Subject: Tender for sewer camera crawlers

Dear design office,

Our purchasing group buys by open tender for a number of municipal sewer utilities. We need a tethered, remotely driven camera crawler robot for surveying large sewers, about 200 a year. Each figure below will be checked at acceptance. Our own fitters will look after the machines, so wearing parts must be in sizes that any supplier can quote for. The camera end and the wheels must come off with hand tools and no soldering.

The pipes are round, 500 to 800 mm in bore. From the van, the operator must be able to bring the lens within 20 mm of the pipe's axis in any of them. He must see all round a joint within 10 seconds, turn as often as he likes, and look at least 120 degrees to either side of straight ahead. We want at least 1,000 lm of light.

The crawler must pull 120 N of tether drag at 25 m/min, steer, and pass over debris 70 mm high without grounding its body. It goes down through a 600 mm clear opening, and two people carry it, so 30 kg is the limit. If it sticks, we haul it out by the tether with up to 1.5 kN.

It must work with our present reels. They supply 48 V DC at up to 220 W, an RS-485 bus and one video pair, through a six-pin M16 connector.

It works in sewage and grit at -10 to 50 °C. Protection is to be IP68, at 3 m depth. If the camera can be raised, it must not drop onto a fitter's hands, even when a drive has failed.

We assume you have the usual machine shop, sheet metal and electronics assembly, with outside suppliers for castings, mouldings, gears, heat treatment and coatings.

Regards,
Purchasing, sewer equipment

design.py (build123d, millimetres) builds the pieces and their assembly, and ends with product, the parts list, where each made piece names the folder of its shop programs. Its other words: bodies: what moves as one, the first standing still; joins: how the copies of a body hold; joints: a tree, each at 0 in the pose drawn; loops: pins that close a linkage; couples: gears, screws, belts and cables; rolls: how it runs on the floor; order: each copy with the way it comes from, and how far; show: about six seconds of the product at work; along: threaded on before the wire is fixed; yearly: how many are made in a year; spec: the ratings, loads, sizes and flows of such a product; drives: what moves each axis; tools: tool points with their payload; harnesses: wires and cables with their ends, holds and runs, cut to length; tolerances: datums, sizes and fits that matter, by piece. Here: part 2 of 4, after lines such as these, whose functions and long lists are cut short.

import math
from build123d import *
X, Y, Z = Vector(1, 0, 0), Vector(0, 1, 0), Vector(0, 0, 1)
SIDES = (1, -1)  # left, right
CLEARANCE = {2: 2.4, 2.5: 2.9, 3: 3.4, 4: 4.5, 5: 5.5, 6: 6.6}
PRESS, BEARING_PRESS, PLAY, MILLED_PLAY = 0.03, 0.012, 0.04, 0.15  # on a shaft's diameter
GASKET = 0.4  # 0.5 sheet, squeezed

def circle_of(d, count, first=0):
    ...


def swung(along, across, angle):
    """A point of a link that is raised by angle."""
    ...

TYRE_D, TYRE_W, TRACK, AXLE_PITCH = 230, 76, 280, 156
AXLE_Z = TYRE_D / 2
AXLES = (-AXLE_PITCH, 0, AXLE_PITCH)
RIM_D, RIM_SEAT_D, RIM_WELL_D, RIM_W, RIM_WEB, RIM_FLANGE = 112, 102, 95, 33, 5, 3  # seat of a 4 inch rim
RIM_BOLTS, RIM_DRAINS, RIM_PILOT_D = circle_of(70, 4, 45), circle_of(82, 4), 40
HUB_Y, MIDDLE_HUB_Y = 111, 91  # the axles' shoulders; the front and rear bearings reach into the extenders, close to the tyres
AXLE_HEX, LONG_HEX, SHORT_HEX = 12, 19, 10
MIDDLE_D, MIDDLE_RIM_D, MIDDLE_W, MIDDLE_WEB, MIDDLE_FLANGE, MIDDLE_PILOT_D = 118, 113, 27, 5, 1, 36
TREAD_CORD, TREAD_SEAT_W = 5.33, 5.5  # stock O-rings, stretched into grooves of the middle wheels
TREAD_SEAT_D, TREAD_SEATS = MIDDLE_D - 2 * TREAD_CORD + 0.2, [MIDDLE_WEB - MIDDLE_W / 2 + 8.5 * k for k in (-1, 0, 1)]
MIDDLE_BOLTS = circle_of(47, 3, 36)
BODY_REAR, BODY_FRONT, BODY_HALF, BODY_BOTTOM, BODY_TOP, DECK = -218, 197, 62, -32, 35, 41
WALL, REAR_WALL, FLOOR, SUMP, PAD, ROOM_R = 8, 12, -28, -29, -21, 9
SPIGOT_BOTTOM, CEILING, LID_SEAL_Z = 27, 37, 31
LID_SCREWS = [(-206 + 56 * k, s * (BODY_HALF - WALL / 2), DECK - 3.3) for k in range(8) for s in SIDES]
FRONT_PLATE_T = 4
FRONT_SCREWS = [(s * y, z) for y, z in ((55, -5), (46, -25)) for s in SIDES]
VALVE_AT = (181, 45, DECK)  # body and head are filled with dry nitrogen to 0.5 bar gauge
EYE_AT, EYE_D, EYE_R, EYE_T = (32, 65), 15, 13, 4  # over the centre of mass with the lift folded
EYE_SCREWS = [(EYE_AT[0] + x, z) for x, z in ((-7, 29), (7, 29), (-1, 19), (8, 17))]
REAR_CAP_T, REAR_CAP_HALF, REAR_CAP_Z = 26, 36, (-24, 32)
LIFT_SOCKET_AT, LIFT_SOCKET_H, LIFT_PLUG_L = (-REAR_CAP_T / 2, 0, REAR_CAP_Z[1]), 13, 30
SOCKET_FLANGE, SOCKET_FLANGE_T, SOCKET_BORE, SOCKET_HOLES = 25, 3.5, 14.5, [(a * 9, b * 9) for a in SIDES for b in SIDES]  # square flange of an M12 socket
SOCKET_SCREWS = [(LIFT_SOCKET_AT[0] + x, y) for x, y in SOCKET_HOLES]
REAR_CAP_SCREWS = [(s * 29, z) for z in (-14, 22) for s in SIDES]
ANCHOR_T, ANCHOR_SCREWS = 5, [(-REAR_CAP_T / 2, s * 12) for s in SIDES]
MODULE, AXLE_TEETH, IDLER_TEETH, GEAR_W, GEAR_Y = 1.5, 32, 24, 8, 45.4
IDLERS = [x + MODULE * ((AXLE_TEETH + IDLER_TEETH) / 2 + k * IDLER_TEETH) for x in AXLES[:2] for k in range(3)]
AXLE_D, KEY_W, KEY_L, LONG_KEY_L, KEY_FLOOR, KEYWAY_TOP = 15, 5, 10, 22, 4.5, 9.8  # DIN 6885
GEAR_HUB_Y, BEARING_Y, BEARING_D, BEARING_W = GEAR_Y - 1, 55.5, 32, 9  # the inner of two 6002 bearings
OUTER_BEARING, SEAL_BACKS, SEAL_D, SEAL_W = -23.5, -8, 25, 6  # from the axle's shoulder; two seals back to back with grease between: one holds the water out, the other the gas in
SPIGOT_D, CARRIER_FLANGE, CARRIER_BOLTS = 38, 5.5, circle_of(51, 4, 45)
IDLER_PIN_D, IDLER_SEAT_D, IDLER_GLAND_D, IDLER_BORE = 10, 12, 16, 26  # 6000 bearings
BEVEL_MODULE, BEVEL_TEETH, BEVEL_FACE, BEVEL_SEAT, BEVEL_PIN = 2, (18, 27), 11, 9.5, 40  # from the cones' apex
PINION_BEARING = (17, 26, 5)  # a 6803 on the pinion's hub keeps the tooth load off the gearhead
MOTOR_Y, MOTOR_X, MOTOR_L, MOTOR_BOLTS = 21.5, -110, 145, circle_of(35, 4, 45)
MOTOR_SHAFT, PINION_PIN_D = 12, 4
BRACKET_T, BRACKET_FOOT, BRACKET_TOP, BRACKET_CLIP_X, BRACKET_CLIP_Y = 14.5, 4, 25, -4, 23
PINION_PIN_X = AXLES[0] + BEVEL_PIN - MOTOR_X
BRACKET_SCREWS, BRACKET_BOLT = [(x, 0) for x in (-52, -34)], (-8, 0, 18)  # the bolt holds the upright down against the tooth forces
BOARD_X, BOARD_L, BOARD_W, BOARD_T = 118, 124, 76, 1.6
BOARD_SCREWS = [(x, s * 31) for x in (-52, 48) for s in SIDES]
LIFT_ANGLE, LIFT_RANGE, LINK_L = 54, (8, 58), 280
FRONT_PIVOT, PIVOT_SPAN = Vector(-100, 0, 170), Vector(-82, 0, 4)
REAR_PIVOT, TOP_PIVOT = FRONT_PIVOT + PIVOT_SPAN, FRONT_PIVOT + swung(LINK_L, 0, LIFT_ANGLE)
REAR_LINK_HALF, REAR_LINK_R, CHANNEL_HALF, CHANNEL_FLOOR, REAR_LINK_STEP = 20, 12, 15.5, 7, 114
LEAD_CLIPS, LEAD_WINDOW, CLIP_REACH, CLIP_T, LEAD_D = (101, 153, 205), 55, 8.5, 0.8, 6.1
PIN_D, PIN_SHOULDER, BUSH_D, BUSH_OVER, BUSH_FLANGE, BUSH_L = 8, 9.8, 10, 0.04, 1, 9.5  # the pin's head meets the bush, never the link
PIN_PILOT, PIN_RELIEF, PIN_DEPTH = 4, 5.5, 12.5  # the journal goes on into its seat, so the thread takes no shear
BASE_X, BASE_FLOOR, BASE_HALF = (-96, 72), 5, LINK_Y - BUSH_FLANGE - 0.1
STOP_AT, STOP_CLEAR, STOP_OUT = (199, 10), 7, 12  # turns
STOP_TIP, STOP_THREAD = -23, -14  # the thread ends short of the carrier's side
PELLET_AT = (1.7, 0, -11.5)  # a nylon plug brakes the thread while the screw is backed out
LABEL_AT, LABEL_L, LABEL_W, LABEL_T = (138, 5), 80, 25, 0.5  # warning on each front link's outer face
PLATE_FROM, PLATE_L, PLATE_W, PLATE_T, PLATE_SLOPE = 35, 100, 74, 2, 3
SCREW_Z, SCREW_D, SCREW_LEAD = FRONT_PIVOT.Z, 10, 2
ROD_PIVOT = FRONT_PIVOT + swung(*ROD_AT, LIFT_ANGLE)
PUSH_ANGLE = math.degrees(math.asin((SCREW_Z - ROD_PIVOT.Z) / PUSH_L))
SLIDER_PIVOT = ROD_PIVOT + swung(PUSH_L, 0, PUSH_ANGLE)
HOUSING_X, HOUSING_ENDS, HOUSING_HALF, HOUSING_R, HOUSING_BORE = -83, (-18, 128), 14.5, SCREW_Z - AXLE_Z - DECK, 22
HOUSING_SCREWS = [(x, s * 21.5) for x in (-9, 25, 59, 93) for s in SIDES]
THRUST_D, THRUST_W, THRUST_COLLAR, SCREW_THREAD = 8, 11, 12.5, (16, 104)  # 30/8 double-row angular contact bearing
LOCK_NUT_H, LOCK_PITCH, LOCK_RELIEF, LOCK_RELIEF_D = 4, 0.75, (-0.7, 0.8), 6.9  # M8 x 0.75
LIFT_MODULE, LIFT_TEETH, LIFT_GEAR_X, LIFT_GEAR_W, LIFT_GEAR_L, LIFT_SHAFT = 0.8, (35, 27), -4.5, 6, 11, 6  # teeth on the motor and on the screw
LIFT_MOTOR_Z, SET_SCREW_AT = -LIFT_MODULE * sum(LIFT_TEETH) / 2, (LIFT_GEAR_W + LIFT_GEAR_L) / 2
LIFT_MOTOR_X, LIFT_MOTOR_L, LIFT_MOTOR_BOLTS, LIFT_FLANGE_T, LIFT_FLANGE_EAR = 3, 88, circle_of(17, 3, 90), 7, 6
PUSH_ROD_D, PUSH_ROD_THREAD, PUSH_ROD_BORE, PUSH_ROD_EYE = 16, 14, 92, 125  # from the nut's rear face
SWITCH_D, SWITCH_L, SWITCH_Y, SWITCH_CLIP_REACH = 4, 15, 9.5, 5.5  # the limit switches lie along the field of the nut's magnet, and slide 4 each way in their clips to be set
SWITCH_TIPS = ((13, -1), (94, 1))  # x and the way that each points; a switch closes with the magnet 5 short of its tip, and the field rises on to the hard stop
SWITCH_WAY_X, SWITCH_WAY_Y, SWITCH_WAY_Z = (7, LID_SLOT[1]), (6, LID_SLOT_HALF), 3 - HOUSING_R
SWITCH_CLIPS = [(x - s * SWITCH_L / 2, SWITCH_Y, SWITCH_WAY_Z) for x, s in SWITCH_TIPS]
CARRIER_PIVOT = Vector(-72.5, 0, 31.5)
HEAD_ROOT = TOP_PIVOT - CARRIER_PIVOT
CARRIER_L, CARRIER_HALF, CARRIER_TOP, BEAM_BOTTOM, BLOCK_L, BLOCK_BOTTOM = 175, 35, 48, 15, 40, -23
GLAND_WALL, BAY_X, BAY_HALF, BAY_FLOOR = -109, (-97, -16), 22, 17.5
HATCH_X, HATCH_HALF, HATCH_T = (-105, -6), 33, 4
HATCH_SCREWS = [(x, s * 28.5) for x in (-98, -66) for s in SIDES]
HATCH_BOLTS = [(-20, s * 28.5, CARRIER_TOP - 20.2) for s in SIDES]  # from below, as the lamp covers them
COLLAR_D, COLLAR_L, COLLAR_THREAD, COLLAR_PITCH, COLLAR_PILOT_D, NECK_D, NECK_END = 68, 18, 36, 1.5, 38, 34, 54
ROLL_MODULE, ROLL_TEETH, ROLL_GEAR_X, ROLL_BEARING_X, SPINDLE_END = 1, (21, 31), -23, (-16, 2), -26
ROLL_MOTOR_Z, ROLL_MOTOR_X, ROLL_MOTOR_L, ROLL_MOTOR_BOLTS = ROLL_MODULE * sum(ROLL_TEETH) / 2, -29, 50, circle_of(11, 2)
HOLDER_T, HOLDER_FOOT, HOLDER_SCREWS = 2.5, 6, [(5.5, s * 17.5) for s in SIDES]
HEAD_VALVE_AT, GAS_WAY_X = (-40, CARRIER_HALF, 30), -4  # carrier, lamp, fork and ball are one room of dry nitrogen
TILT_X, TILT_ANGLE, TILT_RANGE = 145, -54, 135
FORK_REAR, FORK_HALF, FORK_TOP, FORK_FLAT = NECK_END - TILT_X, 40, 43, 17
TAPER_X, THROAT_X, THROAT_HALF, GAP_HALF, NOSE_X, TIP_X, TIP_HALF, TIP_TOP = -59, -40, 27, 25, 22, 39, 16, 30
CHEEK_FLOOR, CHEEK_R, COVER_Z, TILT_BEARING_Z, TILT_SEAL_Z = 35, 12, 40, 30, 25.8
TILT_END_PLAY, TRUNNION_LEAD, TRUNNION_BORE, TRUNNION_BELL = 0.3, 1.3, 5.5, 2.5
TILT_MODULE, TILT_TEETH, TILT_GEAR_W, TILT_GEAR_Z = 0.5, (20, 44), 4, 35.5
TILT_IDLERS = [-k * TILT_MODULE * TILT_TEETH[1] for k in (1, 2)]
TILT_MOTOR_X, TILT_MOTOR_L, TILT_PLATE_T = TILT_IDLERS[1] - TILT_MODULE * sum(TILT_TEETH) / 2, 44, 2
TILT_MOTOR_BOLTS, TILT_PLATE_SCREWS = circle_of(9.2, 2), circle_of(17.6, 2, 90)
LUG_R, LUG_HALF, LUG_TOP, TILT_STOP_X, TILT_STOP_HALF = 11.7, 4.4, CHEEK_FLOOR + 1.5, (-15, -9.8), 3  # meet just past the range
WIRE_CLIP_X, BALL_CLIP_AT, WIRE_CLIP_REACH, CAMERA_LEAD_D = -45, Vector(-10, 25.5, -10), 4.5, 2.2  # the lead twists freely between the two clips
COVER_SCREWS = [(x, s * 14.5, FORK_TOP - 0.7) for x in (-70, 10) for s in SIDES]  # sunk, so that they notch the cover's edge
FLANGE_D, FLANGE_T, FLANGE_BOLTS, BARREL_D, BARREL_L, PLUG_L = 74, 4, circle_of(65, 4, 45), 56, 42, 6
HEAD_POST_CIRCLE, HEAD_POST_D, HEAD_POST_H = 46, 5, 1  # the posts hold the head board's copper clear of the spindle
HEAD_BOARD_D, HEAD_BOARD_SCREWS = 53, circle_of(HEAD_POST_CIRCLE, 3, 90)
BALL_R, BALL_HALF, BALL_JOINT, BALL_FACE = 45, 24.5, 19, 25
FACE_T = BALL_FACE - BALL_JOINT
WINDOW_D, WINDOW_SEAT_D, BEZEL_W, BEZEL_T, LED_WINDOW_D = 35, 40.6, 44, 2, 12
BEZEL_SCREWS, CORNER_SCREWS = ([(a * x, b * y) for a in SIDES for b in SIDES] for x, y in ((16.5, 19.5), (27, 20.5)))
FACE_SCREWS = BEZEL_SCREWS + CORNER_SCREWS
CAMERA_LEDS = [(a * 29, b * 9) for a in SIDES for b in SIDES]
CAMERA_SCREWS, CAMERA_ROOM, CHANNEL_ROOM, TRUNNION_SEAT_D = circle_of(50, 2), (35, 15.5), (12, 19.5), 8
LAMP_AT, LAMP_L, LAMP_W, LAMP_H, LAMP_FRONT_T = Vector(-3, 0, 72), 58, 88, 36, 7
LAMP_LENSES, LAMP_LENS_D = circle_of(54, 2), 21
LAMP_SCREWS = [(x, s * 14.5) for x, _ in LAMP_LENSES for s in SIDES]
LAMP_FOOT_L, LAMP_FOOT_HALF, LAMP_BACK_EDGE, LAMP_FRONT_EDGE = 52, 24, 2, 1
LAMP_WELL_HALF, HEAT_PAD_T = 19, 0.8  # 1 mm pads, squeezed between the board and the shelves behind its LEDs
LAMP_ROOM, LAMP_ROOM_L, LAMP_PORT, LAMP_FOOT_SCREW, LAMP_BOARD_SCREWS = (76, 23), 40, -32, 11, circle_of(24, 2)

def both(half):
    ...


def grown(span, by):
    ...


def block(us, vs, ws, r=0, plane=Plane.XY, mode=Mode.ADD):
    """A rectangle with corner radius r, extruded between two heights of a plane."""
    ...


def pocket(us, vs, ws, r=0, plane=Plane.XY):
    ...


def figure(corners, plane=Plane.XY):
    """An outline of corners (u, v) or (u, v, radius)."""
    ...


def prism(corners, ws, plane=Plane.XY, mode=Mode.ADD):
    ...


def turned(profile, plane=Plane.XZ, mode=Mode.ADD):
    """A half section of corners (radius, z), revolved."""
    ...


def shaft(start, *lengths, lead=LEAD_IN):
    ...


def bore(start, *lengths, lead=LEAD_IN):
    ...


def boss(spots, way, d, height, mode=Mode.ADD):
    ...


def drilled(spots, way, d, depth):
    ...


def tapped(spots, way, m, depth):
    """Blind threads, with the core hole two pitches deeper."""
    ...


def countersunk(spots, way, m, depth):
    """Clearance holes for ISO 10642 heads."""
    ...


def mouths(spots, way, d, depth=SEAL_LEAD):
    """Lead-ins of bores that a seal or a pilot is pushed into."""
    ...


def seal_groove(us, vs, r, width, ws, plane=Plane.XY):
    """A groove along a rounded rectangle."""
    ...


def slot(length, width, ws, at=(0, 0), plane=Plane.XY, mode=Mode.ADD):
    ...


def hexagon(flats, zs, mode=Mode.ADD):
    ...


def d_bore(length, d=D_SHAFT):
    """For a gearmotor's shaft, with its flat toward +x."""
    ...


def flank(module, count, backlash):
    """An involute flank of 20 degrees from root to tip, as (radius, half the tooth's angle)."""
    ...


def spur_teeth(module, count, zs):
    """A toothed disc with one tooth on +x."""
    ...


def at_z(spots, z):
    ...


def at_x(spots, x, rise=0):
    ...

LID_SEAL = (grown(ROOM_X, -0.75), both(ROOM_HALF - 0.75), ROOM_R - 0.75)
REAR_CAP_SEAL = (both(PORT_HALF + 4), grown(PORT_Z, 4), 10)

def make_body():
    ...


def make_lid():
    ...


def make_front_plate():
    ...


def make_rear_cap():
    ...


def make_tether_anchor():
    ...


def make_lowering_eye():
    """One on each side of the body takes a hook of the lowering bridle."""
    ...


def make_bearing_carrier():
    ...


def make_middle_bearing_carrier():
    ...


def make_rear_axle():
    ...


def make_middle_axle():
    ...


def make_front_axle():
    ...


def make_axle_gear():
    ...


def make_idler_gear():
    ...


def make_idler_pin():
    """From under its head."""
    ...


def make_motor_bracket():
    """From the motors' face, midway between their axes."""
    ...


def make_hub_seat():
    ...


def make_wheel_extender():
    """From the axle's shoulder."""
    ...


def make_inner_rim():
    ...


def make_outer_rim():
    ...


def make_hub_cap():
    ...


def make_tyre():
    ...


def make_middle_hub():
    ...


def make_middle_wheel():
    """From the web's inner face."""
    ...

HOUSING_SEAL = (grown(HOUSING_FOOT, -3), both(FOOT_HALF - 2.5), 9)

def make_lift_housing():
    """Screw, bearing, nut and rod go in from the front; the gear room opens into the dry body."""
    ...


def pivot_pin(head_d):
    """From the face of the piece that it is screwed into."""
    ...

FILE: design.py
def make_pivot_pin():
    with BuildPart() as pin:
        pivot_pin(12)
        hexagon(5, (PIN_SHOULDER + 2, PIN_SHOULDER + 5), Mode.SUBTRACT)
        drilled([(0, 0, PIN_SHOULDER + 5)], -Z, 4.9, 4)
    return pin.part


def make_carrier_pin():
    with BuildPart() as pin:
        pivot_pin(22)
        for s in SIDES:
            pocket(both(11), (s * 10.5, s * 12), (PIN_SHOULDER, PIN_SHOULDER + 5))  # flats for a 21 spanner
    return pin.part


def make_stop_screw():
    """From the link's outer face. Screwed in, it props the carrier; backed out, it lets the lift fold."""
    with BuildPart() as screw:
        shaft(STOP_TIP, (6, STOP_THREAD), (8, -2.5), (6.2, 0), (12, 2), (20, 9), lead=0.8)
        drilled([PELLET_AT], X, 2.5, 3)
    return screw.part


# Head carrier and rotation

HATCH_SEAL = (grown(BAY_X, 2.3), both(BAY_HALF + 2.3), 7.8)


def make_head_carrier():
    rear_pivot, inner, seat = CARRIER_PIVOT + PIVOT_SPAN, REAR_LINK_HALF + BUSH_FLANGE + 0.1, CARRIER_TOP - HATCH_T
    with BuildPart() as carrier:
        prism([(0, BEAM_BOTTOM), (0, CARRIER_TOP), (-CARRIER_L, CARRIER_TOP, 16), (-CARRIER_L, BEAM_BOTTOM, 7)], both(CARRIER_HALF), Plane.XZ)
        block((-BLOCK_L, 0), both(CARRIER_HALF), (BLOCK_BOTTOM + CARRIER_HALF, BEAM_BOTTOM))
        boss([(0, 0, BLOCK_BOTTOM + CARRIER_HALF)], -X, 2 * CARRIER_HALF, BLOCK_L)
        boss([CARRIER_PIVOT - BASE_HALF * Y], Y, 24, 2 * BASE_HALF)
        pocket((-CARRIER_L - 10, GLAND_WALL), both(inner), (BEAM_BOTTOM, CARRIER_TOP), 6.5)
        pocket(HATCH_X, both(HATCH_HALF), (seat, CARRIER_TOP), 5.5)
        pocket(BAY_X, both(BAY_HALF), (BAY_FLOOR, seat), 5.5)
        pocket((3 - BLOCK_L, BAY_X[1]), both(14), (6, seat), 5.5)
        seal_groove(*HATCH_SEAL, 2, (seat - 1.15, seat))
        for d, depth in ((COLLAR_PILOT_D, 6.5), (COLLAR_THREAD, 19), (COLLAR_THREAD - COLLAR_PITCH, BLOCK_L - 3)):  # M36 x 1.5 head coupling
            drilled([(0, 0, 0)], -X, d, depth)
        mouths([(0, 0, 0)], -X, COLLAR_PILOT_D)
        drilled([HEAD_VALVE_AT], -Y, 6, CARRIER_HALF - BAY_HALF)
        drilled([(GLAND_WALL, 0, rear_pivot.Z)], X, 12, BAY_X[0] - GLAND_WALL)  # M12 x 1.5 of the gland
        for s in SIDES:
            tapped([CARRIER_PIVOT + s * BASE_HALF * Y], -s * Y, 6, PIN_DEPTH + 1.5)
            drilled([CARRIER_PIVOT + s * BASE_HALF * Y], -s * Y, PIN_D, PIN_PILOT)
            drilled([rear_pivot + s * CARRIER_HALF * Y], -s * Y, BUSH_D, CARRIER_HALF - inner)
            drilled([rear_pivot + s * CARRIER_HALF * Y], -s * Y, 13, CARRIER_HALF - inner - 8)
        tapped(at_z(HATCH_SCREWS, seat), -Z, 2.5, 6.8)
        drilled(HATCH_BOLTS, Z, CLEARANCE[2.5], CARRIER_TOP)
        drilled(HATCH_BOLTS, -Z, 5, CARRIER_TOP)
        tapped([(ROLL_MOTOR_X + x, y, BAY_FLOOR) for x, y in HOLDER_SCREWS], -Z, 4, 7.2)
    return carrier.part


LAMP_FOOT_HOLES = [(LAMP_AT.X + LAMP_PORT, s * LAMP_FOOT_SCREW, 0) for s in SIDES]


def make_carrier_lid():
    with BuildPart() as lid:
        block(grown(HATCH_X, -0.25), both(HATCH_HALF - 0.25), (0, HATCH_T), 5.5)
        countersunk(at_z(HATCH_SCREWS, HATCH_T), -Z, 2.5, HATCH_T)
        drilled(at_z(HATCH_BOLTS, 0), Z, 2.5, HATCH_T)
        drilled(LAMP_FOOT_HOLES, Z, CLEARANCE[4], HATCH_T)
        drilled([(LAMP_AT.X + LAMP_PORT, 0, 0)], Z, 8, HATCH_T)
    return lid.part


def make_head_collar():
    rear, front = ROLL_BEARING_X
    with BuildPart() as collar:
        shaft(rear, (COLLAR_THREAD, -8.3), (COLLAR_THREAD - 2, -6), (COLLAR_PILOT_D - PLAY, -4), (COLLAR_PILOT_D - 2.3, -2), (COLLAR_PILOT_D - PLAY, 0), (COLLAR_D, COLLAR_L), lead=0.7)
        bore(rear, (32, rear + 7), (29, front - 0.5), (34, front), (37, COLLAR_L - 7), (40, COLLAR_L), lead=0.3)  # 6804, 6805 and seal
        for x, y in circle_of(COLLAR_D, 4, 45):
            drilled([(x, y, COLLAR_L / 2)], -Vector(x, y).normalized(), 5, 5)  # for a pin spanner
    return collar.part


def make_head_spindle():
    """From the carrier's front face."""
    face, front = NECK_END + FLANGE_T, ROLL_BEARING_X[1]
    with BuildPart() as spindle:
        shaft(SPINDLE_END, (20, ROLL_GEAR_X - 1.3), (19, ROLL_GEAR_X), (20, front - 1), (25, front + 7, 0.9), (30, COLLAR_L + 0.5, 2.8), (NECK_D, NECK_END), (FLANGE_D - 0.2, face),
              (BARREL_D - MILLED_PLAY, face + 2), (BARREL_D - 2.3, face + 4), (BARREL_D - MILLED_PLAY, face + PLUG_L))
        bore(SPINDLE_END, (12.6, SPINDLE_END + 20), (11, face), (40, face + PLUG_L))  # slip ring and wire way
        slot(6, 3, (8.2, 11), (ROLL_GEAR_X + 3.8, 0), Plane((0, 0, 0), Z, X), Mode.SUBTRACT)
        drilled([(0, 0, GAS_WAY_X)], X, 2, 10)  # leads the gas past the slip ring
        countersunk(at_z(FLANGE_BOLTS, NECK_END), Z, 3, FLANGE_T)
        boss(at_z(HEAD_BOARD_SCREWS, face + PLUG_L), Z, HEAD_POST_D, HEAD_POST_H)
        tapped(at_z(HEAD_BOARD_SCREWS, face + PLUG_L + HEAD_POST_H), -Z, 2, 5.2)
    return spindle.part


def make_spindle_gear():
    with BuildPart() as gear:
        spur_teeth(ROLL_MODULE, ROLL_TEETH[1], (0, 6))
        boss([(0, 0, 0)], Z, 23.6, ROLL_BEARING_X[0] - ROLL_GEAR_X)
        bore(0, (20.02, 7), lead=0.3)
        pocket((0, 11.4), both(1.5), (0, 7))
    return gear.part


def make_rotation_pinion():
    with BuildPart() as pinion:
        spur_teeth(ROLL_MODULE, ROLL_TEETH[0], (0, 6))
        d_bore(6)
    return pinion.part


def make_motor_holder():
    """From the rotation motor's face on the head's axis; it goes in after the spindle, and the tab of the slip ring's stator floats in its fork."""
    foot = BAY_FLOOR + HOLDER_FOOT
    outline = [(2.5, 7, 2.2), (2.5, -4), (4, -6), (6, -6), (6, BAY_FLOOR, 2.5), (21.5, BAY_FLOOR), (21.5, foot), (10, foot, 2.5), (10, ROLL_MOTOR_Z + 9, 4)]
    with BuildPart() as holder:
        prism(outline + [(-y, z, *r) for y, z, *r in outline[::-1]], (0, HOLDER_T), Plane.YZ)
        for s in SIDES:
            block((0, 9), (s * 13.5, s * 21.5), (BAY_FLOOR, foot))
        drilled(at_z(HOLDER_SCREWS, foot), -Z, CLEARANCE[4], HOLDER_FOOT)
        drilled([(0, 0, ROLL_MOTOR_Z)], X, 5, HOLDER_T)
        countersunk(at_x(ROLL_MOTOR_BOLTS, HOLDER_T, ROLL_MOTOR_Z), -X, 2, HOLDER_T)
    return holder.part


# Fork and camera

CHEEK_SEAL = (grown((TILT_MOTOR_X, 0), CHEEK_R + 2), both(CHEEK_R + 2), CHEEK_R + 1.9)
OCTAGON = [(FORK_HALF, -FORK_FLAT), (FORK_HALF, FORK_FLAT), (FORK_FLAT, FORK_TOP), (-FORK_FLAT, FORK_TOP), (-FORK_HALF, FORK_FLAT), (-FORK_HALF, -FORK_FLAT), (-FORK_FLAT, -FORK_TOP), (FORK_FLAT, -FORK_TOP)]


def make_fork():
    with BuildPart() as fork:
        prism(OCTAGON, (FORK_REAR, TIP_X), Plane.YZ)
        prism([(TAPER_X, FORK_HALF), (THROAT_X, THROAT_HALF), (THROAT_X, -THROAT_HALF), (TAPER_X, -FORK_HALF), (TIP_X, -FORK_HALF), (TIP_X, FORK_HALF)], both(GAP_HALF), mode=Mode.SUBTRACT)
        drilled([(THROAT_X, 0, 0)], -X, 44, BALL_R + THROAT_X + 1)  # room for the ball
        drilled([(FORK_REAR, 0, 0)], X, FLANGE_D, FLANGE_T)
        drilled([(FORK_REAR, 0, 0)], X, BARREL_D, BARREL_L)
        mouths([(FORK_REAR + FLANGE_T, 0, 0)], X, BARREL_D)
        tapped(at_x(FLANGE_BOLTS, FORK_REAR + FLANGE_T), X, 3, 7)
        for s in SIDES:
            prism([(TIP_X, s * TIP_HALF), (TIP_X, s * FORK_HALF), (TIP_X + TIP_HALF - FORK_HALF, s * FORK_HALF)], both(FORK_TOP), mode=Mode.SUBTRACT)
            prism([(NOSE_X, s * FORK_TOP), (TIP_X, s * TIP_TOP), (TIP_X, s * FORK_TOP)], both(FORK_HALF), Plane.XZ, Mode.SUBTRACT)
            pocket((NOSE_X + 3, TIP_X + 5), both(11), (s * (TIP_TOP + 1), s * FORK_TOP), 3.5)
            pocket((FORK_REAR, NOSE_X - 2), both(FORK_HALF), (s * COVER_Z, s * FORK_TOP))
            slot(2 * CHEEK_R - TILT_MOTOR_X, 2 * CHEEK_R, (s * CHEEK_FLOOR, s * COVER_Z), (TILT_MOTOR_X / 2, 0), mode=Mode.SUBTRACT)  # gears above, wires below
            seal_groove(*CHEEK_SEAL, 2, (s * (COVER_Z - 1.15), s * COVER_Z))
            for d, z in ((19, TILT_BEARING_Z - TILT_END_PLAY / 2), (16, TILT_SEAL_Z), (11, GAP_HALF)):  # 6800 bearing and seal
                drilled([(0, 0, s * z)], s * Z, d, CHEEK_FLOOR - z)
            drilled([(TILT_MOTOR_X, 0, 0)], s * Z, 12.2, CHEEK_FLOOR)
            tapped(at_z(COVER_SCREWS, s * COVER_Z), -s * Z, 2.5, 6.5)
        drilled([(TILT_MOTOR_X, 0, CHEEK_FLOOR)], -Z, 2 * CHEEK_R, TILT_PLATE_T)
        drilled([(TILT_MOTOR_X + x, y, CHEEK_FLOOR) for x, y in TILT_PLATE_SCREWS], -Z, 2, 10)
        drilled([(x, 0, CHEEK_FLOOR) for x in TILT_IDLERS], -Z, 3, 5.5)
        block(TILT_STOP_X, both(TILT_STOP_HALF), (-LUG_TOP, -CHEEK_FLOOR))
        tapped([(WIRE_CLIP_X, WIRE_CLIP_REACH, -CHEEK_FLOOR)], Z, 2, 4)
    return fork.part


def make_cheek_cover():
    with BuildPart() as cover:
        prism([(y, z - COVER_Z) for y, z in OCTAGON], (FORK_REAR, NOSE_X - 2.2), Plane.YZ)
        split(bisect_by=Plane.XY)
        heads = [(x, y, z - COVER_Z) for x, y, z in COVER_SCREWS]
        countersunk(heads, -Z, 2.5, FORK_TOP - COVER_Z)
        drilled(heads, Z, 7, FORK_TOP - COVER_Z)
    return cover.part


def make_tilt_motor_plate():
    with BuildPart() as plate:
        boss([(0, 0, 0)], Z, 2 * CHEEK_R - 0.1, TILT_PLATE_T)
        drilled([(0, 0, 0)], Z, 3.4, TILT_PLATE_T)
        countersunk(at_z(TILT_MOTOR_BOLTS + TILT_PLATE_SCREWS, TILT_PLATE_T), -Z, 2, TILT_PLATE_T)
    return plate.part


def make_tilt_pinion():
    with BuildPart() as pinion:
        spur_teeth(TILT_MODULE, TILT_TEETH[0], (0, TILT_GEAR_W))
        d_bore(TILT_GEAR_W)
    return pinion.part


def make_tilt_idler():
    with BuildPart() as idler:
        spur_teeth(TILT_MODULE, TILT_TEETH[1], (0, TILT_GEAR_W))
        boss([(0, 0, -0.4)], Z, 7, TILT_GEAR_W + 0.7)
        bore(-0.4, (3 + PLAY, TILT_GEAR_W + 0.3), lead=0.3)
    return idler.part


def make_drive_trunnion():
    """From the ball's centre; the last tilt gear is cut on it."""
    with BuildPart() as trunnion:
        shaft(CAMERA_ROOM[1] + 1, (TRUNNION_SEAT_D + PRESS, BALL_HALF), (10, CHEEK_FLOOR, TRUNNION_LEAD), (12.5, TILT_GEAR_Z + 1))
        spur_teeth(TILT_MODULE, TILT_TEETH[1], (TILT_GEAR_Z, TILT_GEAR_Z + TILT_GEAR_W))
        tapped([(0, 0, TILT_GEAR_Z + TILT_GEAR_W)], -Z, 4, 8)  # for a puller; the hollow trunnion is then driven out from this side
    return trunnion.part


def make_hollow_trunnion():
    """Its lug points where the camera looks, and keeps a hand from twisting the wires off."""
    with BuildPart() as trunnion:
        boss([(0, 0, LUG_TOP)], -Z, 2 * LUG_R, LUG_TOP - CHEEK_FLOOR - 0.3)
        block((0, LUG_R + 1), both(LUG_HALF), (CHEEK_FLOOR, LUG_TOP), mode=Mode.INTERSECT)
        shaft(CHANNEL_ROOM[1], (TRUNNION_SEAT_D + PRESS, BALL_HALF), (10, CHEEK_FLOOR + 1, TRUNNION_LEAD))
        boss([(0, 0, CHEEK_FLOOR)], Z, 12.5, LUG_TOP - CHEEK_FLOOR)
        fillet([e for e in trunnion.edges().filter_by(Axis.Z) if abs(abs(e.center().Y) - LUG_HALF) < 0.01 and e.center().X < 6], 3.5)
        bore(CHANNEL_ROOM[1], (TRUNNION_BORE, LUG_TOP), lead=0.5)
        mouths([(0, 0, LUG_TOP)], -Z, TRUNNION_BORE, TRUNNION_BELL)  # a bell mouth, in which the wires start their bend
    return trunnion.part


def camera_seal_line(plane=Plane.XY):
    """Round the camera's room, bulging past the lens and the wire channel."""
    (wide, high), (narrow, deep) = ([size + 1.4 for size in room] for room in (CAMERA_ROOM, CHANNEL_ROOM))
    quarter = [(wide, high, 7.9), (narrow, high, 4), (narrow + high - deep, deep, 7.9)]
    half = quarter + [(-u, v, r) for u, v, r in quarter[::-1]]
    return figure(half + [(-u, -v, r) for u, v, r in half], plane).wire()


def make_camera_housing():
    (wide, high), (narrow, deep) = CAMERA_ROOM, CHANNEL_ROOM
    with BuildPart() as housing:
        Sphere(BALL_R)
        block((-BALL_R - 1, BALL_JOINT), both(BALL_R + 1), both(BALL_HALF), mode=Mode.INTERSECT)
        pocket(both(wide), both(high), (-10, BALL_JOINT), 6.5, Plane.YZ)
        pocket(both(20), both(high), (-31, BALL_JOINT), 6.5, Plane.YZ)
        pocket(both(narrow), (-deep, 0), (-10, BALL_JOINT), 6.5, Plane.YZ)
        drilled([(0, 0, -BALL_HALF)], Z, TRUNNION_SEAT_D, 2 * BALL_HALF)
        tapped(at_x(FACE_SCREWS, BALL_JOINT), -X, 2, 5)
        tapped([BALL_CLIP_AT + WIRE_CLIP_REACH * Z], -X, 2, 4)
        line = camera_seal_line(Plane.YZ.offset(BALL_JOINT))
        with BuildSketch(Plane(line @ 0, X, line % 0)) as groove:
            Rectangle(2 * 0.75, 1.4)
        sweep(groove.sketch, line, mode=Mode.SUBTRACT)
    return housing.part


def make_camera_face():
    with BuildPart() as face:
        with Locations((0, 0, FACE_T - BALL_FACE)):
            Sphere(BALL_R)
        block(both(BALL_R), both(BALL_HALF), (0, FACE_T), mode=Mode.INTERSECT)
        pocket(both(BEZEL_W / 2 + 0.2), both(BALL_R), (FACE_T - BEZEL_T, FACE_T))
        drilled([(0, 0, 0)], Z, WINDOW_D, FACE_T)
        drilled([(0, 0, FACE_T - BEZEL_T)], -Z, WINDOW_SEAT_D, 2)
        drilled(at_z(CAMERA_LEDS, 0), Z, LED_WINDOW_D - 3, FACE_T)
        drilled(at_z(CAMERA_LEDS, FACE_T), -Z, LED_WINDOW_D, 2)
        drilled(at_z(BEZEL_SCREWS, 0), Z, CLEARANCE[2], FACE_T)
        countersunk(at_z(CORNER_SCREWS, FACE_T), -Z, 2, FACE_T)
        tapped(at_z(CAMERA_SCREWS, 0), Z, 2, 3.5)
    return face.part


def make_lens_bezel():
    with BuildPart() as bezel:
        block(both(BEZEL_W / 2), both(BALL_HALF), (0, BEZEL_T), 0.5)
        drilled([(0, 0, 0)], Z, WINDOW_D, BEZEL_T)
        countersunk(at_z(BEZEL_SCREWS, BEZEL_T), -Z, 2, BEZEL_T)
    return bezel.part


# Lamp

def make_lamp_housing():
    sole = CARRIER_TOP - LAMP_AT.Z
    flutes = [(s * ((LAMP_W - LAMP_H) / 2 + x), y, 0) for s in SIDES for x, y in circle_of(LAMP_H + 19, 12) if x > 1]
    with BuildPart() as housing:
        slot(LAMP_W, LAMP_H, (-LAMP_L, 0))
        chamfer(housing.edges().group_by(Axis.Z)[0], LAMP_BACK_EDGE)
        drilled(flutes, -Z, 20, LAMP_L)
        block(both(LAMP_FOOT_HALF), (sole, 0), (-LAMP_FOOT_L, 0))
        drilled([(s * LAMP_FOOT_HALF, sole, LAMP_PORT) for s in SIDES], Y, 7, -sole - LAMP_H / 2)
        drilled([(s * LAMP_FOOT_HALF / 2, (sole - LAMP_H / 2) / 2, 0) for s in SIDES], -Z, 4, 6)
        slot(*LAMP_ROOM, (GASKET - BOARD_T - HEAT_PAD_T, 0), mode=Mode.SUBTRACT)
        pocket(both(LAMP_WELL_HALF), both(LAMP_ROOM[1] / 2), (-LAMP_ROOM_L, 0), 6.5)
        drilled([(0, sole, LAMP_PORT)], Y, 8, -sole)
        tapped([(s * LAMP_FOOT_SCREW, sole, LAMP_PORT) for s in SIDES], Y, 4, 8.2)
        turned([(15.75, 0), (17.75, 0), (17.75, 1.15), (15.75, 1.15)], Plane((0, sole, LAMP_PORT)), Mode.SUBTRACT)
        tapped(at_z(LAMP_SCREWS, 0), -Z, 2, 5.4)
    return housing.part


def make_lamp_gasket():
    with BuildPart() as gasket:
        slot(LAMP_W - 0.4, LAMP_H - 0.4, (0, 0.5))
        slot(*LAMP_ROOM, (0, 1), mode=Mode.SUBTRACT)
        drilled(at_z(LAMP_SCREWS, 0), Z, CLEARANCE[2], 1)
    return gasket.part


def make_lamp_front():
    seat = LAMP_FRONT_T - 2
    with BuildPart() as front:
        slot(LAMP_W, LAMP_H, (0, LAMP_FRONT_T))
        chamfer(front.edges().group_by(Axis.Z)[-1], LAMP_FRONT_EDGE)
        for x, _ in LAMP_LENSES:  # reflector and window seat
            turned([(0, 0), (4.5, 0), (4.5, 1), (8.5, seat), (LAMP_LENS_D / 2, seat), (LAMP_LENS_D / 2, LAMP_FRONT_T), (0, LAMP_FRONT_T)], Plane((x, 0, 0), X, -Y), Mode.SUBTRACT)
        countersunk(at_z(LAMP_SCREWS, LAMP_FRONT_T), -Z, 2, LAMP_FRONT_T)
        tapped(at_z(LAMP_BOARD_SCREWS, 0), Z, 2, 4.2)
    return front.part


# Boards

def make_drive_board():
    with BuildPart() as board:
        block(both(BOARD_L / 2), both(BOARD_W / 2), (0, BOARD_T), 3)
        drilled(at_z(BOARD_SCREWS, 0), Z, 3.2, BOARD_T)
    return board.part


def make_head_board():
    with BuildPart() as board:
        boss([(0, 0, 0)], Z, HEAD_BOARD_D, BOARD_T)
        drilled([(0, 0, 0)], Z, 10, BOARD_T)
        drilled(at_z(HEAD_BOARD_SCREWS, 0), Z, 2.2, BOARD_T)
    return board.part


def make_camera_led_board():
    with BuildPart() as board:
        block(both(CAMERA_ROOM[0] - 0.5), both(CAMERA_ROOM[1] - 0.5), (0, BOARD_T), 6)
        drilled([(0, 0, 0)], Z, 21, BOARD_T)
        drilled(at_z(CAMERA_SCREWS, 0), Z, 2.2, BOARD_T)
    return board.part


def make_lamp_board():
    with BuildPart() as board:
        slot(LAMP_ROOM[0] - 2, LAMP_ROOM[1] - 2, (0, BOARD_T))
        drilled(at_z(LAMP_BOARD_SCREWS, 0), Z, 2.2, BOARD_T)
    return board.part


# Bought parts

def make_cap_screw(m, length):
    head, key = {2: (3.8, 1.5), 2.5: (4.5, 2), 3: (5.5, 2.5), 4: (7, 3), 5: (8.5, 4)}[m]
    with BuildPart() as screw:
        shaft(-length, (m, 0), (head, m), lead=m / 10)
        hexagon(key, (0.45 * m, m), Mode.SUBTRACT)
    return screw.part


def make_button_screw(m, length):
    head, key = {3: (5.7, 2), 4: (7.6, 2.5), 6: (10.5, 4), 8: (14, 5)}[m]
    with BuildPart() as screw:
        with BuildSketch(Plane.XZ):
            with BuildLine():
                Polyline((0.35 * m, 0.55 * m), (0, 0.55 * m), (0, -length), (0.4 * m, -length), (m / 2, m / 10 - length), (m / 2, 0), (head / 2, 0), (head / 2, 0.08 * m))
                RadiusArc((0.35 * m, 0.55 * m), (head / 2, 0.08 * m), 0.6 * head)
            make_face()
        revolve()
        hexagon(key, (0.22 * m, m), Mode.SUBTRACT)
    return screw.part


def make_countersunk_screw(m, length):
    with BuildPart() as screw:
        turned([(0, 0), (1.12 * m, 0), (m / 2, -0.62 * m), (m / 2, m / 10 - length), (0.4 * m, -length), (0, -length)])
        hexagon({2: 1.3, 2.5: 1.5, 3: 2, 4: 2.5}[m], (-0.44 * m, 0), Mode.SUBTRACT)
    return screw.part


def make_set_screw(m, length):
    with BuildPart() as screw:
        shaft(-length, (m, 0), lead=m / 10)
        hexagon(m / 2, (-m / 2, 0), Mode.SUBTRACT)
    return screw.part


def make_lock_nut():
    with BuildPart() as nut:
        shaft(0, (15.2, LOCK_NUT_H), lead=1.2)
        hexagon(13, (0, LOCK_NUT_H), Mode.INTERSECT)
        bore(0, (THRUST_D, LOCK_NUT_H), lead=0)
    return nut.part


def make_ring(inside, outside, width):
    """A bearing's ring, a bush or a washer."""
    with BuildPart() as ring:
        turned([(inside / 2, 0), (outside / 2, 0), (outside / 2, width), (inside / 2, width)])
    return ring.part


def make_bearing(inside, outside, width):
    race = inside + 0.32 * (outside - inside)
    with BuildPart() as outer:
        shield = (race + outside) / 4 + 0.5
        turned([(race / 2 + 0.05, 0.3), (shield, 0.3), (shield, 0), (outside / 2, 0), (outside / 2, width), (shield, width), (shield, width - 0.3), (race / 2 + 0.05, width - 0.3)])
    return make_ring(inside, race, width), outer.part


def make_disc(d, length, lead=0.2):
    """A window or a dowel."""
    with BuildPart() as disc:
        shaft(0, (d, length), lead=lead)
    return disc.part


def make_spring_pin(d, length):
    with BuildPart() as pin:
        shaft(0, (d, length), lead=0.3)
        drilled([(0, 0, 0)], Z, 0.6 * d, length)
        pocket((0, d), both(0.15), (0, length))
    return pin.part


def make_heat_pad():
    with BuildPart() as pad:
        block(both(7), both(8), (0, HEAT_PAD_T))
    return pad.part


def make_warning_label():
    with BuildPart() as label:
        block(both(LABEL_L / 2), both(LABEL_W / 2), (0, LABEL_T), 3)
    return label.part


def make_pivot_bush():
    with BuildPart() as bush:
        shaft(-BUSH_FLANGE, (15, 0), (BUSH_D + BUSH_OVER, BUSH_L - BUSH_FLANGE), lead=0)
        bore(-BUSH_FLANGE, (PIN_D, BUSH_L - BUSH_FLANGE), lead=0)
    return bush.part


def make_shaft_seal(inside, outside, width):
    section = [(0.93, 0), (1, 0.1), (1, 0.9), (0.93, 1), (0.72, 1), (0.72, 0.28), (0.4, 0.28), (0.45, 0.9), (0.3, 0.95), (0, 0.76), (0, 0.68), (0.25, 0.28), (0, 0.12), (0, 0.04), (0.28, 0)]
    with BuildPart() as seal:
        turned([((inside + a * (outside - inside)) / 2, b * width) for a, b in section])
    return seal.part


def make_twin_seal(inside, outside, width):
    """Two sprung lips back to back: one holds the water out, the other the gas in."""
    half = [(1, 0.1), (0.93, 0), (0.72, 0), (0.72, 0.38), (0.45, 0.38), (0.45, 0.08), (0.3, 0.04), (0, 0.18), (0, 0.26), (0.22, 0.42)]
    with BuildPart() as seal:
        turned([((inside + a * (outside - inside)) / 2, b * width) for a, b in half + [(a, 1 - b) for a, b in half[::-1]]])
    return seal.part


def make_o_ring(inside, cord):
    with BuildPart() as ring:
        Torus((inside + cord) / 2, cord / 2)
    return ring.part


def make_cord_ring(path, cord):
    """An O-ring as it lies in its groove."""
    with BuildPart() as ring:
        with BuildSketch(Plane(path @ 0, z_dir=path % 0)):
            Circle(cord / 2)
        sweep(path=path)
    return ring.part


def make_cover_seal(us, vs, r, cord):
    with BuildSketch() as line:
        with Locations((sum(us) / 2, sum(vs) / 2)):
            RectangleRounded(us[1] - us[0], vs[1] - vs[0], r)
    return make_cord_ring(line.sketch.wire(), cord)


def make_circlip(groove, thickness, back, lug):
    with BuildPart() as clip:
        with BuildSketch():
            with Locations((0, 0.2 * back)):
                Circle(groove / 2 + 0.8 * back)
            eyes = [(s * 0.85 * lug, 0.8 - (groove + lug) / 2) for s in SIDES]
            with Locations(eyes):
                Circle(lug / 2)
                Circle(0.8, mode=Mode.SUBTRACT)
            Circle(groove / 2, mode=Mode.SUBTRACT)
            Rectangle(0.8 * lug, groove, align=(Align.CENTER, Align.MAX), mode=Mode.SUBTRACT)
        extrude(amount=thickness)
    return clip.part


def make_key(width, length):
    with BuildPart() as key:
        slot(length, width, (0, width))
    return key.part

def bevel_teeth(count, mate):
    """Straight bevel teeth on their root cone, with the apex at the origin and one tooth on +x."""
    cone, reach = math.atan2(count, mate), BEVEL_MODULE * math.hypot(count, mate) / 2
    virtual, toe = count / math.cos(cone), 1 - BEVEL_FACE / reach
    side = flank(BEVEL_MODULE, virtual, 0.12)

    def heel(r, half=0):
        rise = r - BEVEL_MODULE * virtual / 2
        radius, turn = reach * math.sin(cone) + rise * math.cos(cone), half / math.cos(cone)
        return Vector(radius * math.cos(turn), radius * math.sin(turn), reach / math.cos(cone) - radius * math.cos(turn) * math.tan(cone))

    side = [(side[0][0] - 0.5, side[0][1])] + side
    corners = [heel(r, -half) for r, half in side] + [heel(r, half) for r, half in side[::-1]]
    tooth = Solid.make_loft([Wire.make_polygon([c * k for c in corners]) for k in (1, toe)], ruled=True)
    root, rim = heel(side[1][0]), heel(side[1][0] - 1.5)
    turned([(0, rim.Z * (toe - 0.01))] + [(p.X * k, p.Z * k) for p, k in ((rim, toe - 0.01), (root, toe - 0.01), (root, 1.01), (rim, 1.01))] + [(0, rim.Z * 1.01)])
    add([tooth.rotate(Axis.Z, 360 * k / count) for k in range(count)])


def make_bevel_pinion():
    shoulder, end = MOTOR_X - BRACKET_T - AXLES[0], BEVEL_PIN + 3.5
    with BuildPart() as pinion:
        bevel_teeth(*BEVEL_TEETH)
        shaft(shoulder - 4, (19.5, shoulder), (PINION_BEARING[0] + BEARING_PRESS, end), lead=0.3)
        drilled([(0, 0, 0)], Z, MOTOR_SHAFT, end)
        drilled([(-9, 0, BEVEL_PIN)], X, PINION_PIN_D, 18)
    return pinion.part


def make_bevel_wheel():
    end = GEAR_HUB_Y - MOTOR_Y
    with BuildPart() as wheel:
        bevel_teeth(*BEVEL_TEETH[::-1])
        boss([(0, 0, BEVEL_SEAT)], Z, 26, end - BEVEL_SEAT)
        drilled([(0, 0, 0)], Z, AXLE_D + 0.02, end)
        pocket((0, KEYWAY_TOP), both(KEY_W / 2), (0, end))
    return wheel.part


def make_gearmotor(length, sections, spigot, shaft_d, bolts, m):
    """Encoder, motor and gearhead as (diameter, up to z), with the mounting face at z = 0."""
    with BuildPart() as motor:
        shaft(-length, *sections, spigot, lead=0)
        drilled([(0, 0, -6)], Z, shaft_d + 0.06, 10)
        drilled(at_z(bolts, 0), -Z, m, 2.5 * m)
    return motor.part


def make_motor_shaft(d, length, flat=0, flat_l=9, pin=0):
    with BuildPart() as output:
        shaft(-6, (d, length), lead=0.2)
        if flat:
            pocket((d / 2 - flat, d), both(d), (max(length - flat_l, 1.5), length))
        if pin:
            drilled([(-d, 0, pin)], X, PINION_PIN_D, 2 * d)
    return output.part


def make_slip_ring():
    with BuildPart() as rotor:
        shaft(0, (12.5, 20))
        bore(0, (5, 3), (8, 12), lead=0)
    with BuildPart() as stator:
        shaft(-0.5, (4.95, 3), (7.95, 12), lead=0.2)
        block(both(4.5), both(2), (-3, -0.3))  # the tab that keeps it from turning
    return rotor.part, stator.part


def make_zoom_camera():
    """From the face of its mounting ears."""
    with BuildPart() as camera:
        shaft(-36, (24, 0), (20, 2.6))
        block(both(13), both(13), (-46, -36), 2)
        block((0, 15), both(6), (-26, -12), 1)
        slot(56, 7, (-1.5, 0))
        drilled(at_z(CAMERA_SCREWS, 0), -Z, 2.2, 1.5)
    return camera.part


def make_gland():
    with BuildPart() as gland:
        shaft(-6, (12, 0), (11.6, 15), (13.5, 19), lead=1)
        hexagon(14, (0, 4.6))
        hexagon(14, (7, 15))
        bore(-6, (8, 10), (LEAD_D, 19))
    return gland.part


def make_lift_socket():
    """Its key lies on a diagonal of the flange, so that the angled plug points along +x."""
    with BuildPart() as socket:
        shaft(-6.5, (SOCKET_BORE - 0.2, 0), (14, LIFT_SOCKET_H))
        block(both(SOCKET_FLANGE / 2), both(SOCKET_FLANGE / 2), (0, SOCKET_FLANGE_T), 3)
        drilled(at_z(SOCKET_HOLES, 0), Z, CLEARANCE[3], SOCKET_FLANGE_T)
        drilled([(0, 0, LIFT_SOCKET_H)], -Z, 12, 8)
    return socket.part


def make_lift_plug(rise):
    """From its socket's mouth; the cable leaves toward +x."""
    with BuildPart() as plug:
        shaft(-7, (12, 0), (15, 6), (13, rise + 6.5))
        boss([(0, 0, rise)], X, 12, LIFT_PLUG_L - 10)
        boss([(0, 0, rise)], X, 9, LIFT_PLUG_L)
    return plug.part


def make_tether_socket():
    with BuildPart() as socket:
        shaft(-7, (16, 0), (20, 22))
        hexagon(22, (0, 6))
        drilled([(0, 0, 22)], -Z, 15, 10)
        boss(at_z(circle_of(9, 6), 12), Z, 1.5, 7)
    return socket.part


def make_limit_switch():
    """From its sensing tip."""
    with BuildPart() as switch:
        shaft(-SWITCH_L, (SWITCH_D, 0), lead=0.2)
    return switch.part


def make_fill_valve():
    with BuildPart() as valve:
        shaft(-9, (6, 0), (7.5, 3), (9, 10))
        hexagon(8, (0, 2.5))
    return valve.part


def make_p_clip(d, width, reach, m):
    """On its seat, about the cable; the tab lies toward +x."""
    with BuildPart() as clip:
        boss([(0, -width / 2, d / 2 + CLIP_T)], Y, d + 2 * CLIP_T, width)
        block((0, reach + m + 0.5), both(width / 2), (0, 2 * CLIP_T))
        drilled([(0, -width / 2, d / 2 + CLIP_T)], Y, d, width)
        drilled([(reach, 0, 0)], Z, m + 0.2, 2 * CLIP_T)
    return clip.part


# Places

def seat(spot, way, across=None):
    """The place of a round part whose +z points along way."""
    return Plane(origin=spot, x_dir=across, z_dir=way).location


def seats(frame, spots, way):
    return [frame * seat(spot, way) for spot in spots]


def outward(xs, y, turn=0):
    """Places on the left and then the right side of the body, with +z outward."""
    return [seat((x, s * y, AXLE_Z), s * Y, X) * Rot(0, 0, turn) for s in SIDES for x in xs]


def on_hubs(y):
    """The same on all axles, from their shoulders."""
    return [seat((x, s * (y + (HUB_Y if x else MIDDLE_HUB_Y)), AXLE_Z), s * Y, X) for s in SIDES for x in AXLES]


def on_pivots(pivots, y):
    return [seat(pivot + s * y * Y, s * Y, X) for pivot in pivots for s in SIDES]


def on_head(x):
    return CARRIER * seat((x, 0, 0), X, Z)


FLIP, FLAT_DOWN = Rot(180, 0, 0), Rot(0, 0, 180)
CHASSIS = Pos(0, 0, AXLE_Z)
REAR_CAP = CHASSIS * Pos(BODY_REAR, 0, 0)
BRACKET = CHASSIS * Pos(MOTOR_X, 0, 0)
BOARD = CHASSIS * Pos(BOARD_X, 0, PAD)
MOTORS = [BRACKET * seat((0, s * MOTOR_Y, 0), -X, Z) for s in SIDES]
PINIONS = [motor * Pos(0, 0, MOTOR_X - AXLES[0]) * FLIP for motor in MOTORS]
HOUSING = Pos(HOUSING_X, 0, SCREW_Z)
SCREW_AXIS = HOUSING * seat((0, 0, 0), X, Z)
LIFT_FLANGE = HOUSING * seat((LIFT_MOTOR_X, 0, LIFT_MOTOR_Z), -X, -Y)
LIFT_GEARS = [HOUSING * seat((LIFT_GEAR_X, 0, z), -X, -Z) for z in (LIFT_MOTOR_Z, 0)]
SWITCHES = [HOUSING * seat((x, SWITCH_Y, SWITCH_WAY_Z - CLIP_T - SWITCH_D / 2), s * X, Z) for x, s in SWITCH_TIPS]
SWITCH_SEATS = [HOUSING * seat(spot, -Z, Y) for spot in SWITCH_CLIPS]
SLIDER = seat(SLIDER_PIVOT - PUSH_ROD_EYE * X, X, Z)
FRONT_LINK, REAR_LINK = (Pos(pivot) * Rot(0, -LIFT_ANGLE, 0) for pivot in (FRONT_PIVOT, REAR_PIVOT))
STOP_PIVOT = FRONT_PIVOT + swung(*STOP_AT, LIFT_ANGLE)
PUSH = Pos(ROD_PIVOT) * Rot(0, -PUSH_ANGLE - PLATE_SLOPE, 0)
CARRIER = Pos(HEAD_ROOT)
HATCH = CARRIER * Pos(0, 0, CARRIER_TOP - HATCH_T)
HOLDER = CARRIER * Pos(ROLL_MOTOR_X, 0, 0)
ROLL_MOTOR = HOLDER * seat((0, 0, ROLL_MOTOR_Z), X, Y)
ROLL_SHAFT = ROLL_MOTOR * Rot(0, 0, 180 / ROLL_TEETH[0] - 90)
FORK = CARRIER * Pos(TILT_X, 0, 0)
CHEEKS = [FORK, FORK * FLIP]
TILT_MOTOR = FORK * Pos(TILT_MOTOR_X, 0, CHEEK_FLOOR - TILT_PLATE_T)
TILT_SHAFT = TILT_MOTOR * Rot(0, 0, 180 / TILT_TEETH[0])
HEAD_BOARD = on_head(NECK_END + FLANGE_T + PLUG_L + HEAD_POST_H)
BALL = FORK * Rot(0, 0, TILT_ANGLE)
WIRE_CLIPS = [FORK * seat((WIRE_CLIP_X, 0, -CHEEK_FLOOR), -Z, Y), BALL * seat(BALL_CLIP_AT, X, Z)]
FACE = BALL * seat((BALL_JOINT, 0, 0), X, Y)
LAMP = CARRIER * seat(LAMP_AT, X, Y)
LAMP_FRONT = LAMP * Pos(0, 0, GASKET)
LIFT_PLUG = REAR_CAP * Pos(LIFT_SOCKET_AT) * Pos(0, 0, LIFT_SOCKET_H)
LIFT_PLUG_RISE = REAR_PIVOT.Z - LIFT_PLUG.position.Z
GLAND = CARRIER * seat((GLAND_WALL, 0, (CARRIER_PIVOT + PIVOT_SPAN).Z), -X, Y)
CLIPS = [REAR_LINK * seat((x, 0, CHANNEL_FLOOR), -Z, Y) for x in LEAD_CLIPS] + [BRACKET * seat((BRACKET_CLIP_X, s * BRACKET_CLIP_Y, BRACKET_TOP), Z, s * Y) for s in SIDES]
REAR, MIDDLE, FRONT, LARGE = AXLES[:1], AXLES[1:2], AXLES[2:], AXLES[::2]
KEY_SEAT = seat((KEY_FLOOR, 0, 0), X, Z)

if __name__ == "__main__":
    def each(places, piece):
        return [place * piece for place in places]

    axle_inner, axle_outer = make_bearing(AXLE_D, BEARING_D, BEARING_W)
    idler_inner, idler_outer = make_bearing(IDLER_PIN_D, IDLER_BORE, GEAR_W)
    pinion_inner, pinion_outer = make_bearing(*PINION_BEARING)
    thrust_inner, thrust_outer = make_bearing(THRUST_D, HOUSING_BORE, THRUST_W)
    rear_inner, rear_outer = make_bearing(20, 32, 7)
    front_inner, front_outer = make_bearing(25, 37, 7)
    tilt_inner, tilt_outer = make_bearing(10, 19, 5)
    slip_rotor, slip_stator = make_slip_ring()
    assembly = Compound(children=[
        CHASSIS * make_body(),  # Body-1
        CHASSIS * make_lid(),  # Lid-1
        CHASSIS * Pos(0, 0, LID_SEAL_Z) * make_cover_seal(*LID_SEAL, 2),  # Lid O-ring-1
        *each(seats(CHASSIS, LID_SCREWS, Z), make_cap_screw(3, 8)),  # Lid screw
        *each([CHASSIS * Pos(VALVE_AT), CARRIER * seat(HEAD_VALVE_AT, Y)], make_fill_valve()),  # Fill valve
        CHASSIS * seat((BODY_FRONT, 0, 0), X, Y) * make_front_plate(),  # Front plate-1
        *each(seats(CHASSIS, at_x(FRONT_SCREWS, BODY_FRONT + FRONT_PLATE_T), X), make_countersunk_screw(3, 8)),  # Front plate screw
        REAR_CAP * make_rear_cap(),  # Rear cap-1
        REAR_CAP * seat((-0.75, 0, 0), X, Y) * make_cover_seal(*REAR_CAP_SEAL, 2),  # Rear cap O-ring-1
        *each(seats(REAR_CAP, at_x(REAR_CAP_SCREWS, -5), -X), make_cap_screw(4, 12)),  # Rear cap screw
        REAR_CAP * seat((-REAR_CAP_T, 0, 4), -X, Y) * make_tether_socket(),  # Tether socket-1
        REAR_CAP * Pos(LIFT_SOCKET_AT) * make_lift_socket(),  # Lift socket-1
        *each(seats(REAR_CAP, at_z(SOCKET_SCREWS, REAR_CAP_Z[1] + SOCKET_FLANGE_T), Z), make_cap_screw(3, 8)),  # Lift socket screw
        LIFT_PLUG * make_lift_plug(LIFT_PLUG_RISE),  # Lift plug-1
        REAR_CAP * Pos(0, 0, REAR_CAP_Z[0] - ANCHOR_T) * make_tether_anchor(),  # Tether anchor-1
        *each(seats(REAR_CAP, at_z(ANCHOR_SCREWS, REAR_CAP_Z[0] - ANCHOR_T), -Z), make_button_screw(6, 12)),  # Anchor screw
        *each([CHASSIS * seat((0, y, 0), -Y, X) for y in (BODY_HALF + EYE_T, -BODY_HALF)], make_lowering_eye()),  # Lowering eye
        *each([CHASSIS * seat((x, s * (BODY_HALF + EYE_T), z), s * Y) for s in SIDES for x, z in EYE_SCREWS], make_button_screw(3, 8)),  # Lowering eye screw
        GLAND * make_gland(),  # Cable gland-1
        BOARD * make_drive_board(),  # Drive board-1
        *each(seats(BOARD, at_z(BOARD_SCREWS, BOARD_T), Z), make_cap_screw(3, 6)),  # Drive board screw

        *each(outward(LARGE, BODY_HALF), make_bearing_carrier()),  # Bearing carrier
        *each(outward(MIDDLE, BODY_HALF), make_middle_bearing_carrier()),  # Middle bearing carrier
        *each(outward(AXLES, BODY_HALF - 3), make_o_ring(35.5, 1.5)),  # Carrier O-ring
        *each([place * Pos(*bolt, CARRIER_FLANGE) for place in outward(AXLES, BODY_HALF) for bolt in CARRIER_BOLTS], make_cap_screw(3, 10)),  # Carrier screw
        *each(outward(AXLES, BEARING_Y) + on_hubs(OUTER_BEARING), axle_inner),  # Axle bearing inner ring
        *each(outward(AXLES, BEARING_Y) + on_hubs(OUTER_BEARING), axle_outer),  # Axle bearing outer ring
        *each(on_hubs(SEAL_BACKS) + [place * FLIP for place in on_hubs(SEAL_BACKS)], make_shaft_seal(AXLE_D, SEAL_D, SEAL_W)),  # Axle seal
        *each(outward(REAR, 0), make_rear_axle()),  # Rear axle
        *each(outward(MIDDLE, 0), make_middle_axle()),  # Middle axle
        *each(outward(FRONT, 0), make_front_axle()),  # Front axle
        *each([place * KEY_SEAT for place in outward(REAR, BEARING_Y - 0.3 - LONG_KEY_L / 2)], make_key(KEY_W, LONG_KEY_L)),  # Long key
        *each([place * KEY_SEAT for place in outward(AXLES[1:], BEARING_Y - 0.3 - KEY_L / 2)], make_key(KEY_W, KEY_L)),  # Short key
        *each(outward(AXLES, GEAR_Y), make_axle_gear()),  # Axle gear
        *each(outward(REAR, MOTOR_Y + BEVEL_SEAT - 1.05) + outward(AXLES[1:], GEAR_HUB_Y - 1.05), make_circlip(14.3, 1, 2.2, 3.6)),  # Axle circlip
        *each(outward(IDLERS, BODY_HALF), make_idler_pin()),  # Idler pin
        *each(outward(IDLERS, BODY_HALF - 0.58), make_o_ring(IDLER_SEAT_D, 1.5)),  # Idler O-ring
        *each([place * Rot(0, 0, 180 / IDLER_TEETH * (k % 3 != 1)) for k, place in enumerate(outward(IDLERS, GEAR_Y))], make_idler_gear()),  # Idler gear
        *each(outward(IDLERS, GEAR_Y), idler_inner),  # Idler bearing inner ring
        *each(outward(IDLERS, GEAR_Y), idler_outer),  # Idler bearing outer ring
        *each(outward(IDLERS, GEAR_Y - 1.15), make_circlip(9.6, 1, 1.8, 3.3)),  # Idler circlip
        *each(outward(REAR, MOTOR_Y), make_bevel_wheel()),  # Bevel wheel
        *each(PINIONS, make_bevel_pinion()),  # Bevel pinion
        *each([motor * Pos(0, 0, BRACKET_T - PINION_BEARING[2]) for motor in MOTORS], pinion_inner),  # Pinion bearing inner ring
        *each([motor * Pos(0, 0, BRACKET_T - PINION_BEARING[2]) for motor in MOTORS], pinion_outer),  # Pinion bearing outer ring
        *each([motor * seat((-8, 0, -PINION_PIN_X), X) for motor in MOTORS], make_spring_pin(PINION_PIN_D, 16)),  # Pinion pin
        *each(MOTORS, make_gearmotor(MOTOR_L, [(30, -135), (35, -66), (42, 0)], (27.96, 2), MOTOR_SHAFT, MOTOR_BOLTS, 4)),  # Drive motor
        *each(MOTORS, make_motor_shaft(MOTOR_SHAFT, 23, pin=-PINION_PIN_X)),  # Drive motor shaft
        BRACKET * make_motor_bracket(),  # Motor bracket-1
        *each([motor * Pos(*bolt, BRACKET_T) for motor in MOTORS for bolt in MOTOR_BOLTS], make_button_screw(4, 20)),  # Drive motor screw
        *each(seats(BRACKET, at_z(BRACKET_SCREWS, PAD + BRACKET_FOOT), Z), make_cap_screw(4, 10)),  # Bracket screw
        BRACKET * Pos(BRACKET_BOLT) * make_cap_screw(5, 45),  # Bracket bolt-1

        *each(outward(LARGE, HUB_Y) + outward(MIDDLE, MIDDLE_HUB_Y), make_hub_seat()),  # Hub seat
        *each(outward(LARGE, HUB_Y), make_wheel_extender()),  # Wheel extender
        *each([place * FLIP for place in outward(LARGE, TRACK / 2)], make_inner_rim()),  # Inner rim
        *each(outward(LARGE, TRACK / 2), make_outer_rim()),  # Outer rim
        *each(outward(LARGE, TRACK / 2), make_tyre()),  # Tyre
        *each([place * Pos(*bolt, RIM_WEB) for place in outward(LARGE, TRACK / 2) for bolt in RIM_BOLTS], make_button_screw(6, 20)),  # Rim screw
        *each(outward(LARGE, TRACK / 2 + RIM_WEB), make_hub_cap()),  # Hub cap
        *each(outward(LARGE, HUB_Y + LONG_HEX + 0.5) + outward(MIDDLE, MIDDLE_HUB_Y + SHORT_HEX + 0.5), make_ring(8.4, 16, 1.6)),  # Wheel washer
        *each(outward(LARGE, HUB_Y + LONG_HEX + 2.1) + outward(MIDDLE, MIDDLE_HUB_Y + SHORT_HEX + 2.1), make_button_screw(8, 16)),  # Wheel screw
        *each(outward(MIDDLE, MIDDLE_HUB_Y), make_middle_hub()),  # Middle hub
        *each(outward(MIDDLE, MIDDLE_HUB_Y + MIDDLE_FLANGE), make_middle_wheel()),  # Middle wheel
        *each([place * Pos(0, 0, z) for place in outward(MIDDLE, MIDDLE_HUB_Y + MIDDLE_FLANGE) for z in TREAD_SEATS], make_o_ring(MIDDLE_D - 2 * TREAD_CORD, TREAD_CORD)),  # Tread ring
        *each([place * Pos(*bolt, MIDDLE_WEB) for place in outward(MIDDLE, MIDDLE_HUB_Y + MIDDLE_FLANGE) for bolt in MIDDLE_BOLTS], make_countersunk_screw(4, 12)),  # Middle wheel screw

        HOUSING * make_lift_housing(),  # Lift housing-1
        HOUSING * Pos(0, 0, 0.58 - HOUSING_R) * make_cover_seal(*HOUSING_SEAL, 1.5),  # Lift housing O-ring-1
        *each(seats(HOUSING, at_z(HOUSING_SCREWS, AXLE_Z + CEILING - SCREW_Z), -Z), make_cap_screw(3, 10)),  # Lift housing screw
